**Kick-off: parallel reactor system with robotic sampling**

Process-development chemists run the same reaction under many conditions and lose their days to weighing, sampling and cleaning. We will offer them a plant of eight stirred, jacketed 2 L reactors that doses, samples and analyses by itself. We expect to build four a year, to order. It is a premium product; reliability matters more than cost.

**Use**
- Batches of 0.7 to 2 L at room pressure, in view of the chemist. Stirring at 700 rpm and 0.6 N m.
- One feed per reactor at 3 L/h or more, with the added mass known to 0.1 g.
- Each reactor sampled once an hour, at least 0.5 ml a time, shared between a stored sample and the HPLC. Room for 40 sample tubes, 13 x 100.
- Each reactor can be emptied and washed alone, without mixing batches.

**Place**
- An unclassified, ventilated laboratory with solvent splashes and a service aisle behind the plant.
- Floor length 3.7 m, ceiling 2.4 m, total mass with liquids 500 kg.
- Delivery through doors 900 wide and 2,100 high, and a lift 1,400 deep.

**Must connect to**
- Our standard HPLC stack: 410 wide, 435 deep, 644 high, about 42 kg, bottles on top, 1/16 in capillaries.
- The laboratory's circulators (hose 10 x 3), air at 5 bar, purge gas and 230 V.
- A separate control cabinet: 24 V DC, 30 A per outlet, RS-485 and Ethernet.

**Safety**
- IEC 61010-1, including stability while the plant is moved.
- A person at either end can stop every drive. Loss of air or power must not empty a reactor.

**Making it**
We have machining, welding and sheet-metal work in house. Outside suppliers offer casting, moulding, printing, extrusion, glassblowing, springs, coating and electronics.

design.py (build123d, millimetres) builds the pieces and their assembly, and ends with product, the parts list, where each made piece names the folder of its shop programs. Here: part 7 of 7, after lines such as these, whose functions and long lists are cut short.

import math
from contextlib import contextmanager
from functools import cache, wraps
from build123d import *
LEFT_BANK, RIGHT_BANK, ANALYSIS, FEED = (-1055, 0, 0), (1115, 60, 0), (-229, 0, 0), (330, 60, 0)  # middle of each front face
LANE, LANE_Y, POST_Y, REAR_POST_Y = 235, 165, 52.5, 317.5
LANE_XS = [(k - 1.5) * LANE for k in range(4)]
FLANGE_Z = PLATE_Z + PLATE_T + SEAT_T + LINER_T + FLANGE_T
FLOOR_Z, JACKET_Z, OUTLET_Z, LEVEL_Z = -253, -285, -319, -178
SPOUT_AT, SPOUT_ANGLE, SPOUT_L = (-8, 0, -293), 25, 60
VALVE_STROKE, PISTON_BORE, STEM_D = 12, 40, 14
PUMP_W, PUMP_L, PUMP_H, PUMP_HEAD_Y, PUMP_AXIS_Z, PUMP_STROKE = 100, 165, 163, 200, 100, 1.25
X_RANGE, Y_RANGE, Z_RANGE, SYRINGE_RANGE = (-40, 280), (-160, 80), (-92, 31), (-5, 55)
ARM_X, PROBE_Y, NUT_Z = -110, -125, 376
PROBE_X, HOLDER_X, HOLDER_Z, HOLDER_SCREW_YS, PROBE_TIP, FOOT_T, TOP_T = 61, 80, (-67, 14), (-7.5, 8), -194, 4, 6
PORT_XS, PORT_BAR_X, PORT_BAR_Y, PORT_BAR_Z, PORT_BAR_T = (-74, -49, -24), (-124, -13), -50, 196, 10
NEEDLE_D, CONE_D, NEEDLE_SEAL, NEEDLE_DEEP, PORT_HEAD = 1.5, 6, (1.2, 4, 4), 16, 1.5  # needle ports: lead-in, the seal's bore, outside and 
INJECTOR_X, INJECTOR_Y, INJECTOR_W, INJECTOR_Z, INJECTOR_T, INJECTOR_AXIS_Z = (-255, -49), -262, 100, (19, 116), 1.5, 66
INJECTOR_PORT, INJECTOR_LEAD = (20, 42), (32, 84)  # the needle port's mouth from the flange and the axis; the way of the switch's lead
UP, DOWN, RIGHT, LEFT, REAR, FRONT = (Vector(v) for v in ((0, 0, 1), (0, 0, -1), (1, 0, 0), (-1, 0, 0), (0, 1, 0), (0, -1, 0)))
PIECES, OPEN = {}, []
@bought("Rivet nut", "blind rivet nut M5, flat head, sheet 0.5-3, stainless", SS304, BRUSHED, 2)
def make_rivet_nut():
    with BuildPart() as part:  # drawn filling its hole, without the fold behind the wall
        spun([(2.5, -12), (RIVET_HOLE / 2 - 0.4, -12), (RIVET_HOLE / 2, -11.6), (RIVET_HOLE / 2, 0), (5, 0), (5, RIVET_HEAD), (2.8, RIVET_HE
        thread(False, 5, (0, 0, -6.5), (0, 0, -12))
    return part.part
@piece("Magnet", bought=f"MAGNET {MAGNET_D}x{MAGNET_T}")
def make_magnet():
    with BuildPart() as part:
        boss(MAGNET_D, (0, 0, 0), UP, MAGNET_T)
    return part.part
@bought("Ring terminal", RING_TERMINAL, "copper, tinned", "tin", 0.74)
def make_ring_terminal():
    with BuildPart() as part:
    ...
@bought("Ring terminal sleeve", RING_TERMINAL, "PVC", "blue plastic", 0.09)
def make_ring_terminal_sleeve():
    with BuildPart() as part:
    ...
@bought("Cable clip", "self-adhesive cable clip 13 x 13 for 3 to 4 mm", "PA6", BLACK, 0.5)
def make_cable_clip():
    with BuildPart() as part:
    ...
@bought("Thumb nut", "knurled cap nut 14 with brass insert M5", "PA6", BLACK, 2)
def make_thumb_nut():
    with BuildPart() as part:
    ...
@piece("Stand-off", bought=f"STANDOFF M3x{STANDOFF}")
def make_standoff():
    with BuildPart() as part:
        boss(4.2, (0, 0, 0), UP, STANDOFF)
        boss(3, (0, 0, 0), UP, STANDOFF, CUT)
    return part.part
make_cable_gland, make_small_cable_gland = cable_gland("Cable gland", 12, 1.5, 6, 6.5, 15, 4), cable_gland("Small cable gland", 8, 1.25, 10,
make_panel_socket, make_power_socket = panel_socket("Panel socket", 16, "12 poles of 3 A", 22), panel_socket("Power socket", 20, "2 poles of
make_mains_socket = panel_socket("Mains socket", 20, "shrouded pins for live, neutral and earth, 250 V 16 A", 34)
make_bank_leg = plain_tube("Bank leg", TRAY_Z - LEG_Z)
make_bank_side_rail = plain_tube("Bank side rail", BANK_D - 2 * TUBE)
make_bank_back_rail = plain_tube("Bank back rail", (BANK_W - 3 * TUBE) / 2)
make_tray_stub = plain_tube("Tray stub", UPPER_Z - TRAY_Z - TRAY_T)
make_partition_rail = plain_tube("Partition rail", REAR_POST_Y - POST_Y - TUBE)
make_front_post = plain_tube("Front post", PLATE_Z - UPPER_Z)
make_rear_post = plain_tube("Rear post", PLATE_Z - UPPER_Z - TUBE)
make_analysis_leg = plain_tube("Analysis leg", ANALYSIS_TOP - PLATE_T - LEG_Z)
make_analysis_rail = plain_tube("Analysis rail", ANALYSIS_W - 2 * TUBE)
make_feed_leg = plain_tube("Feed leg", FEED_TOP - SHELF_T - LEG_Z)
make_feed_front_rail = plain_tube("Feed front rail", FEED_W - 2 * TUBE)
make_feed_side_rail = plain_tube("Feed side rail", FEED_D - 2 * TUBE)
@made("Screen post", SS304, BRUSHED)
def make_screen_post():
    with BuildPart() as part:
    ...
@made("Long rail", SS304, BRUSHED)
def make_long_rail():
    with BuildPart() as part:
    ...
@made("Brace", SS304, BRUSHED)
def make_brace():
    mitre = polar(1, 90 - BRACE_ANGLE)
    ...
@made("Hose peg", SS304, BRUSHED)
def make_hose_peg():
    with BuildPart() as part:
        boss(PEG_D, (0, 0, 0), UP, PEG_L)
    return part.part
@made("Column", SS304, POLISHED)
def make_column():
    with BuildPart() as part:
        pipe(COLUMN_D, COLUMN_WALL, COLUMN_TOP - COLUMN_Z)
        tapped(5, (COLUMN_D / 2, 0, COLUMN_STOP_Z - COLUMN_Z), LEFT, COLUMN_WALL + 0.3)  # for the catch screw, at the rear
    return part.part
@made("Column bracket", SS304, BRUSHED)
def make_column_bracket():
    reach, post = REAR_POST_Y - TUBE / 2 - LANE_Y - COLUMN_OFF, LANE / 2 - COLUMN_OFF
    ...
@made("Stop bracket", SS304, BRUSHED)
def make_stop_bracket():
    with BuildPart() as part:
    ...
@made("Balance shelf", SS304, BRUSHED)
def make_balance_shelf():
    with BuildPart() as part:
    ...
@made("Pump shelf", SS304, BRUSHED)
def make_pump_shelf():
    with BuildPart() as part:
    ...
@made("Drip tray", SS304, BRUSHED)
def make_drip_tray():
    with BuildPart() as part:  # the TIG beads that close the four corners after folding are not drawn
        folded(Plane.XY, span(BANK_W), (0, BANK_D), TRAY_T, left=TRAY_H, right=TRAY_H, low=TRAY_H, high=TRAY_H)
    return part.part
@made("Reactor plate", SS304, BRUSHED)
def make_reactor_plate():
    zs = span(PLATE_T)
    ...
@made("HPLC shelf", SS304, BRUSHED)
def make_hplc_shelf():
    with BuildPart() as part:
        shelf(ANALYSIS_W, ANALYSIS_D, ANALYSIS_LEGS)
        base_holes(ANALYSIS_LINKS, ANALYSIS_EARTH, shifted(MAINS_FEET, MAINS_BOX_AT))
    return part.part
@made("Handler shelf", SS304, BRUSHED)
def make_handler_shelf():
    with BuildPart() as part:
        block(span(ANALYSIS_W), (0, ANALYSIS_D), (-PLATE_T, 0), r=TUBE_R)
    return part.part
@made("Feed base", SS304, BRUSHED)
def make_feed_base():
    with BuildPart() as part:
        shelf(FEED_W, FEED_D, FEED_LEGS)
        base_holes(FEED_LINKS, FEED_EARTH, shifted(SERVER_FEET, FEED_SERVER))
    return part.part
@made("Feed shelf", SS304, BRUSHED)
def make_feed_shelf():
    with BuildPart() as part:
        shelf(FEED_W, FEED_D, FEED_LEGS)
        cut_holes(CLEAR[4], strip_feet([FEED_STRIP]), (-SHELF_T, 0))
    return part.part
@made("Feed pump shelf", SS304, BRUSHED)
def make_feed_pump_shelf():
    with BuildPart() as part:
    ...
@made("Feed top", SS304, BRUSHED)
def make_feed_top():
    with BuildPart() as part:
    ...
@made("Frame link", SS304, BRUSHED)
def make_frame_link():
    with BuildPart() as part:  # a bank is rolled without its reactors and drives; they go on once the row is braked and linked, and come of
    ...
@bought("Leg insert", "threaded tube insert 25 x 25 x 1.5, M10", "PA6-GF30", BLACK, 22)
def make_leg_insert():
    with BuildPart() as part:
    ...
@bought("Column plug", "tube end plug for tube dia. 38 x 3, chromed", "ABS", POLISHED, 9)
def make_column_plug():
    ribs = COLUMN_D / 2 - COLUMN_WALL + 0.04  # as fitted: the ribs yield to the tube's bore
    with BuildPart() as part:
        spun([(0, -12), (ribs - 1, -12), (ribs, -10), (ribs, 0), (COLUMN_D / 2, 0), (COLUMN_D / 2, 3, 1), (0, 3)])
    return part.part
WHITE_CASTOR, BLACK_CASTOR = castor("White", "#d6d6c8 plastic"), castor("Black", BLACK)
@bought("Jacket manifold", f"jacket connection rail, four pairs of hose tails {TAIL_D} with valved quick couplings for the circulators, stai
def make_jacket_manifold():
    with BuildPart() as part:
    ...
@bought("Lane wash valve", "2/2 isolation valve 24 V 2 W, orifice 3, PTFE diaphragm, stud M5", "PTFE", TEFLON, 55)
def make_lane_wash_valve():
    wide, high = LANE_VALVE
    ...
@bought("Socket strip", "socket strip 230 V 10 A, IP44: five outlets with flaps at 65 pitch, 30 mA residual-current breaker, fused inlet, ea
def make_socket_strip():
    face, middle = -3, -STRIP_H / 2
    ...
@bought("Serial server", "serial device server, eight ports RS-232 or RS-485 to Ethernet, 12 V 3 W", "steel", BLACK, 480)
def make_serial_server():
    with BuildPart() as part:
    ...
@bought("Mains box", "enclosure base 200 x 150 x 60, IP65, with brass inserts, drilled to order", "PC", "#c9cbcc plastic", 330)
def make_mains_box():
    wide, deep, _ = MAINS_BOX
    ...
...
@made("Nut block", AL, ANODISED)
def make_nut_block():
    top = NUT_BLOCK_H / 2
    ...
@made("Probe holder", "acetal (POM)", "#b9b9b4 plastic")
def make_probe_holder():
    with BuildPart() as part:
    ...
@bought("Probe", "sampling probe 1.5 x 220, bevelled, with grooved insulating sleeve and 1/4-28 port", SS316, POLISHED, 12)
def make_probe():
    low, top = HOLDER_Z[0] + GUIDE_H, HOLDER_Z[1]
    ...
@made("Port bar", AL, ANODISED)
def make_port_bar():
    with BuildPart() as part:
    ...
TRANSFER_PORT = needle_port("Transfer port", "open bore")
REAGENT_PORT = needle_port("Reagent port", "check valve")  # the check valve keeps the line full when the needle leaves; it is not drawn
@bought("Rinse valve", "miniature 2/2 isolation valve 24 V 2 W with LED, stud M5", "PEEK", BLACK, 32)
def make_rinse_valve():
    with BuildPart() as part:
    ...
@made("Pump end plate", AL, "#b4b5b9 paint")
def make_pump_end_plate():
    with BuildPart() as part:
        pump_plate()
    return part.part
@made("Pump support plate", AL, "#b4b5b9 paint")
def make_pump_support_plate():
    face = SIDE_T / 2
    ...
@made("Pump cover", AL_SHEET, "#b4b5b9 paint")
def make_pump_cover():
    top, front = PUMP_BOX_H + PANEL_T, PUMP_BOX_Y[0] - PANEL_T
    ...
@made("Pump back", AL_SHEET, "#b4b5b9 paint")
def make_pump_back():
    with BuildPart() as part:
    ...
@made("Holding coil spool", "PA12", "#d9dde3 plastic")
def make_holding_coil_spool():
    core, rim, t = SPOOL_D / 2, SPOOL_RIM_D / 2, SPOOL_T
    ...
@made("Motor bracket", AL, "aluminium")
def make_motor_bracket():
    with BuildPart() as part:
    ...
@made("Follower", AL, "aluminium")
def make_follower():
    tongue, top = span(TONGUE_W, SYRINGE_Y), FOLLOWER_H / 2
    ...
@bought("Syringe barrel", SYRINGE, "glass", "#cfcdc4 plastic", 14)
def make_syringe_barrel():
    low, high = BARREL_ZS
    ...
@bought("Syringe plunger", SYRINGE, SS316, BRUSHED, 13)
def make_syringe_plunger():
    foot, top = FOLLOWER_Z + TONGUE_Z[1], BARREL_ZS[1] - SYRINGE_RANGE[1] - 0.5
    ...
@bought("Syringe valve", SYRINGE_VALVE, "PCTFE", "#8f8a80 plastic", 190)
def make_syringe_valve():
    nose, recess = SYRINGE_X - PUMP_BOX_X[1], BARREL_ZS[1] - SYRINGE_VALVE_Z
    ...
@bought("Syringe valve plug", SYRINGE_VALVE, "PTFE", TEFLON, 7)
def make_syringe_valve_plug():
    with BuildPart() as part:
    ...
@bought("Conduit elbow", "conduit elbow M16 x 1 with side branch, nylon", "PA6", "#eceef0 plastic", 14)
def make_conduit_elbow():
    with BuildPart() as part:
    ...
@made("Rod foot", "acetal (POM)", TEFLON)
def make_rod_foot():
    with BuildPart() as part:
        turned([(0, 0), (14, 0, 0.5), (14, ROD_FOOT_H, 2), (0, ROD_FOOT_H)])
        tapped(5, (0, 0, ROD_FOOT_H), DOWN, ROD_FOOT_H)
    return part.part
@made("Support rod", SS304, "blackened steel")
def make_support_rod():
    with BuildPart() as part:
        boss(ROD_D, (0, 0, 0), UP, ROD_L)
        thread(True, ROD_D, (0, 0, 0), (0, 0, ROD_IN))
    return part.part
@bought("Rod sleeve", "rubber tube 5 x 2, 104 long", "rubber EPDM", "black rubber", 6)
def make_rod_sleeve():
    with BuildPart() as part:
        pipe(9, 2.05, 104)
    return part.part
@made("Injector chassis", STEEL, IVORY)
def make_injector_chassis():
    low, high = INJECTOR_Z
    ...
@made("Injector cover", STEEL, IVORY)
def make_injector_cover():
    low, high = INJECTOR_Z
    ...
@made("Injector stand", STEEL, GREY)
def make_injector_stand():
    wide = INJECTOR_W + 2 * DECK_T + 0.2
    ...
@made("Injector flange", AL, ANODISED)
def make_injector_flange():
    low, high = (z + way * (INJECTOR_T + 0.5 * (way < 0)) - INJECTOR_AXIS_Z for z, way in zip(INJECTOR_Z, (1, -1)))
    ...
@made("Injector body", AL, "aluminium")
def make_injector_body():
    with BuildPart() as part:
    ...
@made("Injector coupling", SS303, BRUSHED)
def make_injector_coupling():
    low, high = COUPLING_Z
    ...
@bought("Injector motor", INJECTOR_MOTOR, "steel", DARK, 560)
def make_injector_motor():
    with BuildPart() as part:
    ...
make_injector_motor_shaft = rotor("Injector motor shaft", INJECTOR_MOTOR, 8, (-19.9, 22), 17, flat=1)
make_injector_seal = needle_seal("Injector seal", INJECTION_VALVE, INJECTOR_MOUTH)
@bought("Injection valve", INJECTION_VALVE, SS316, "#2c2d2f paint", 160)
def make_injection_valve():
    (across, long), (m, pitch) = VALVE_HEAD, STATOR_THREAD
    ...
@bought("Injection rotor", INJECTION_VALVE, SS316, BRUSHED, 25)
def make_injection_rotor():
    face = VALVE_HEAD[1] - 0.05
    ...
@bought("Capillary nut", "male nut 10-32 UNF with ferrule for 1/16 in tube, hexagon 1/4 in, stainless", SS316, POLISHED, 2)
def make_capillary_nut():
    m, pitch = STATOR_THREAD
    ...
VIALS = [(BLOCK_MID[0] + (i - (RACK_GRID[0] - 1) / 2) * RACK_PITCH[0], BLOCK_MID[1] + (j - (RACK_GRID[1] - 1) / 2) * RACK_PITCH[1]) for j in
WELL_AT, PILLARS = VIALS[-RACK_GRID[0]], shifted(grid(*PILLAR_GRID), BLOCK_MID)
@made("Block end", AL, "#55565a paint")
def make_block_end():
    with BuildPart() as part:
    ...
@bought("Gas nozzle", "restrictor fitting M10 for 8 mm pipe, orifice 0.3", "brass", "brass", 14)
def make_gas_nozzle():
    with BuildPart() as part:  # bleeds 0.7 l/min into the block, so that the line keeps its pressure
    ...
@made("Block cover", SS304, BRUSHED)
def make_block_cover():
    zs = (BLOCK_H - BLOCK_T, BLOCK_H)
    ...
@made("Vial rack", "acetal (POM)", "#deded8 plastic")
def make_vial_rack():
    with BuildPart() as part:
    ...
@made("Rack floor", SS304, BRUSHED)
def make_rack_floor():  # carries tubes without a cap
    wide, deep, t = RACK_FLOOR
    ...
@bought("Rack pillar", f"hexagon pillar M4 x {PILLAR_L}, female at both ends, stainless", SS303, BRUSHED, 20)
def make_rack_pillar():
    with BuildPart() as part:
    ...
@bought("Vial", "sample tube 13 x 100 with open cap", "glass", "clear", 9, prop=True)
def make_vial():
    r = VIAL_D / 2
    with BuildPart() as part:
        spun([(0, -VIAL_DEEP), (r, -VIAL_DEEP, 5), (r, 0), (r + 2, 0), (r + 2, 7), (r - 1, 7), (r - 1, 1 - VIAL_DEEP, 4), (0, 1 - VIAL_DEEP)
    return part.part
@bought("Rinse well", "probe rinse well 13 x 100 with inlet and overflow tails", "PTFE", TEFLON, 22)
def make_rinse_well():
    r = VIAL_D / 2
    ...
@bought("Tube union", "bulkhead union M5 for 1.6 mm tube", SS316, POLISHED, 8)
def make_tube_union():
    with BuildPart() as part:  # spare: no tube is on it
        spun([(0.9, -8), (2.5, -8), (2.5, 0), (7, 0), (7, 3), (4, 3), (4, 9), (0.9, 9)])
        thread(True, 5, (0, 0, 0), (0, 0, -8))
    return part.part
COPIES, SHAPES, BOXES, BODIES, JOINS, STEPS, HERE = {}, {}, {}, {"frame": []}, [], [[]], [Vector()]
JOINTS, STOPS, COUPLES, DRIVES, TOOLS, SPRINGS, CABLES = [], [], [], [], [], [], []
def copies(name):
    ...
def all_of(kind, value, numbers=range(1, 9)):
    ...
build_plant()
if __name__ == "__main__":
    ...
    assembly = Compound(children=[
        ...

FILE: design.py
        *copies("Arm cap"),  # Arm cap
        *copies("Back panel"),  # Back panel
        *copies("Main board"),  # Main board
        *copies("Mains inlet"),  # Mains inlet
        *copies("Inlet boot"),  # Inlet boot
        *copies("Snap bushing 25x2"),  # Snap bushing 25x2
        *copies("Hood"),  # Hood
        *copies("Pump support plate"),  # Pump support plate
        *copies("Syringe rail"),  # Syringe rail
        *copies("Syringe carriage"),  # Syringe carriage
        *copies("Follower"),  # Follower
        *copies("Syringe motor"),  # Syringe motor
        *copies("Syringe screw"),  # Syringe screw
        *copies("Syringe nut"),  # Syringe nut
        *copies("Motor bracket"),  # Motor bracket
        *copies("Cap screw M3x25"),  # Cap screw M3x25
        *copies("Syringe valve"),  # Syringe valve
        *copies("Syringe valve plug"),  # Syringe valve plug
        *copies("Syringe barrel"),  # Syringe barrel
        *copies("Syringe plunger"),  # Syringe plunger
        *copies("Pump end plate"),  # Pump end plate
        *copies("Snap bushing 20x2"),  # Snap bushing 20x2
        *copies("Pump cover"),  # Pump cover
        *copies("Conduit elbow"),  # Conduit elbow
        *copies("Rod foot"),  # Rod foot
        *copies("Support rod"),  # Support rod
        *copies("Rod sleeve"),  # Rod sleeve
        *copies("Pump back"),  # Pump back
        *copies("Stop bracket"),  # Stop bracket
        *copies("Small cable gland"),  # Small cable gland
        *copies("Vent plug"),  # Vent plug
        *copies("Dip tube"),  # Dip tube
        *copies("Dip filter"),  # Dip filter
        *copies("Probe guide"),  # Probe guide
        *copies("Reagent port"),  # Reagent port
        *copies("Reagent port seal"),  # Reagent port seal
        *copies("Capillary nut"),  # Capillary nut
        *copies("Holding coil spool"),  # Holding coil spool
        *copies("Rinse well"),  # Rinse well
        *copies("Vial"),  # Vial
    ])

    def stir(turns):
        return all_of("stirrer", 360 * turns)

    def probe_over(x, y):
        return {"x": x - ARM_X - PROBE_X, "y": y - PROBE_Y}

    def seat_at(mouth):
        return mouth - NEEDLE_DEEP - NUT_Z - PROBE_TIP

    first = Vector(LEFT_BANK) + Vector(LANE_XS[0], LANE_Y, FLANGE_Z)
    product = {
        "name": "Eight-reactor parallel synthesis plant with robotic sampling",
        "yearly": 4,

        "pieces": {name: PIECES[name] for name in COPIES},
        "bodies": BODIES,
        "joins": JOINS,
        "joints": JOINTS,
        "stops": STOPS,
        "couples": COUPLES,
        "drives": DRIVES,
        "tools": TOOLS,
        "springs": SPRINGS,
        # The dowel holes of each pair are reamed in line while the two pieces are screwed together
        "tolerances": {"together": [["X slide", "Y arm"], ["Y slide", "Z column"]]},
        # Stop: a button at each end of the row, each with two contacts in series and a lead to the contactor box. Both lie, in series with the cabinet's button, in the 24 V coil
        #   circuit of the contactor, which comes by the box's panel socket. Two poles switch live and neutral of all ten pumps, the HPLC and the handler, the third holds the cabinet's
        #   24 V for the banks, and the fourth lies in the handler's rail of motors and valves. So any button stops every drive, the outlets close, and only a reset at the cabinet restarts them.
        # Mains 230 V, switched, 4.6 A: by the box's mains socket to the pump strip of each bank and of the feed frame (pumps 1 to 10, 17 W each, and the HPLC, 600 W) and to the handler's fused inlet (4 A).
        # Mains 230 V, permanent: by the inlet of each frame's second strip to the balances and serial servers. Each strip has a 10 A fuse and a 30 mA breaker.
        #   Each frame, the handler's deck and its back panel have an earth stud of their own; toothed washers bond the side plates, front panels and hood.
        # Dosing: each pump's control lead (RS-485) and each balance's data lead (RS-232) ends on its frame's serial server, which the cabinet reaches by Ethernet.
        # Bank, 24 V 30 A from the cabinet by the 35 A power socket and two 4 mm2 wires; the panel socket carries the bus:
        #   four stirrer motors (3.3 A rated, 6.6 A peak, limited to 6.7 A by a shunt and comparator, a 7.5 A fuse each) on MOSFETs, each by a black lead to its terminal box and on through the white band, which also carries its encoder;
        #   behind a 1 A fuse, four pilot valves (0.04 A) by the valve island's lead and four lane wash valves (0.08 A) by a lead each, on MOSFETs that are held off during a reset;
        #   four Pt100 in four wires on two 16-bit converters, by the grey leads.
        # Handler, 24 V 6.5 A from its supply:
        #   X (1.4 A) by its lead under the bed, Y (1.4 A) by the loop behind the slot, Z (0.7 A) by the loop from the elbow, syringe (1.3 A) and
        #   its valve (0.4 A) through the hood, injector (1.4 A) and selector (1.4 A) through the back panel: each on a DRV8825 module;
        #   behind a 1 A fuse, rinse, wash and gas valves (0.1 to 0.35 A) on MOSFETs; four home sensors, each with its magnet, the index of the syringe valve and of
        #   the selector, the injector's position switch and the pressure switch on eight inputs, each by a lead beside its motor's or valve's.
        # Each board makes its own 5 V 0.5 A behind a fuse.
        "cables": CABLES,
        "order": STEPS[0],
        # The stroke of 4.6 ml stays in the holding coil: first the empty line's 2.8 ml of gas, then the sample, of which vial and injector get 0.7 ml
        # 3.3 ml of gas push the line's content back through the filter; a slug of solvent, pushed down the line and drawn back, rinses it
        "show": [
            {"move": {"z": Z_RANGE[1], **stir(1), **all_of("pump", PUMP_STROKE, range(1, 11)), "selector": 45}, "seconds": 0.3},
            {"move": {**probe_over(PORT_XS[0], PORT_BAR_Y), "syringe": SYRINGE_RANGE[1], **stir(2), **all_of("pump", 0, range(1, 11))}, "seconds": 0.6},
            {"move": {"z": seat_at(PORT_BAR_Z + PORT_BAR_T + PORT_HEAD), "syringe valve": 90, **stir(3)}, "seconds": 0.4},
            {"move": {"syringe": 0, **stir(4)}, "seconds": 0.5},
            {"move": {"z": Z_RANGE[1], **stir(5)}, "seconds": 0.4},
            {"move": {**probe_over(*VIALS[6]), **stir(7)}, "seconds": 1},
            {"move": {"z": -30, "syringe": 5, **stir(8)}, "seconds": 0.5},
            {"move": {"z": Z_RANGE[1], **stir(9)}, "seconds": 0.5},
            {"move": {**probe_over(INJECTOR_X[1] + INJECTOR_PORT[0], INJECTOR_Y), **stir(11)}, "seconds": 0.8},
            {"move": {"z": seat_at(INJECTOR_AXIS_Z + INJECTOR_PORT[1]), "syringe": 8, **stir(13)}, "seconds": 1},
            {"move": {"injector": 60, "z": Z_RANGE[1], **stir(15)}, "seconds": 1},
            {"move": {**probe_over(*WELL_AT), **stir(16)}, "seconds": 0.7},
            {"move": {"z": -30, "syringe": SYRINGE_RANGE[1], **stir(17)}, "seconds": 0.5},
            {"move": {"z": Z_RANGE[1], **stir(18)}, "seconds": 0.5},
            {"move": {**probe_over(PORT_XS[0], PORT_BAR_Y), "syringe": SYRINGE_RANGE[1] - 40, **stir(19)}, "seconds": 0.5},
            {"move": {"z": seat_at(PORT_BAR_Z + PORT_BAR_T + PORT_HEAD), **stir(20)}, "seconds": 0.3},
            {"move": {"syringe": SYRINGE_RANGE[1], **all_of("outlet", VALVE_STROKE), **stir(22)}, "seconds": 1},
        ],
        "spec": {
            "grams": 400000,
            "size": [3314, None, 2106],  # over the stop buttons' brackets; 3170 over the frames
            "volts": 230,
            "flows": [{"of": "water", "bar": 0.5, "in": list(first + UP * (FLOOR_Z + 2)), "out": list(first + Vector(SPOUT_AT) + SPOUT_WAY * (SPOUT_L - 3)),
                       "open": {"outlet 1": VALVE_STROKE}, "shut": {"outlet 1": 0}, "bore": 2}],
        },
    }
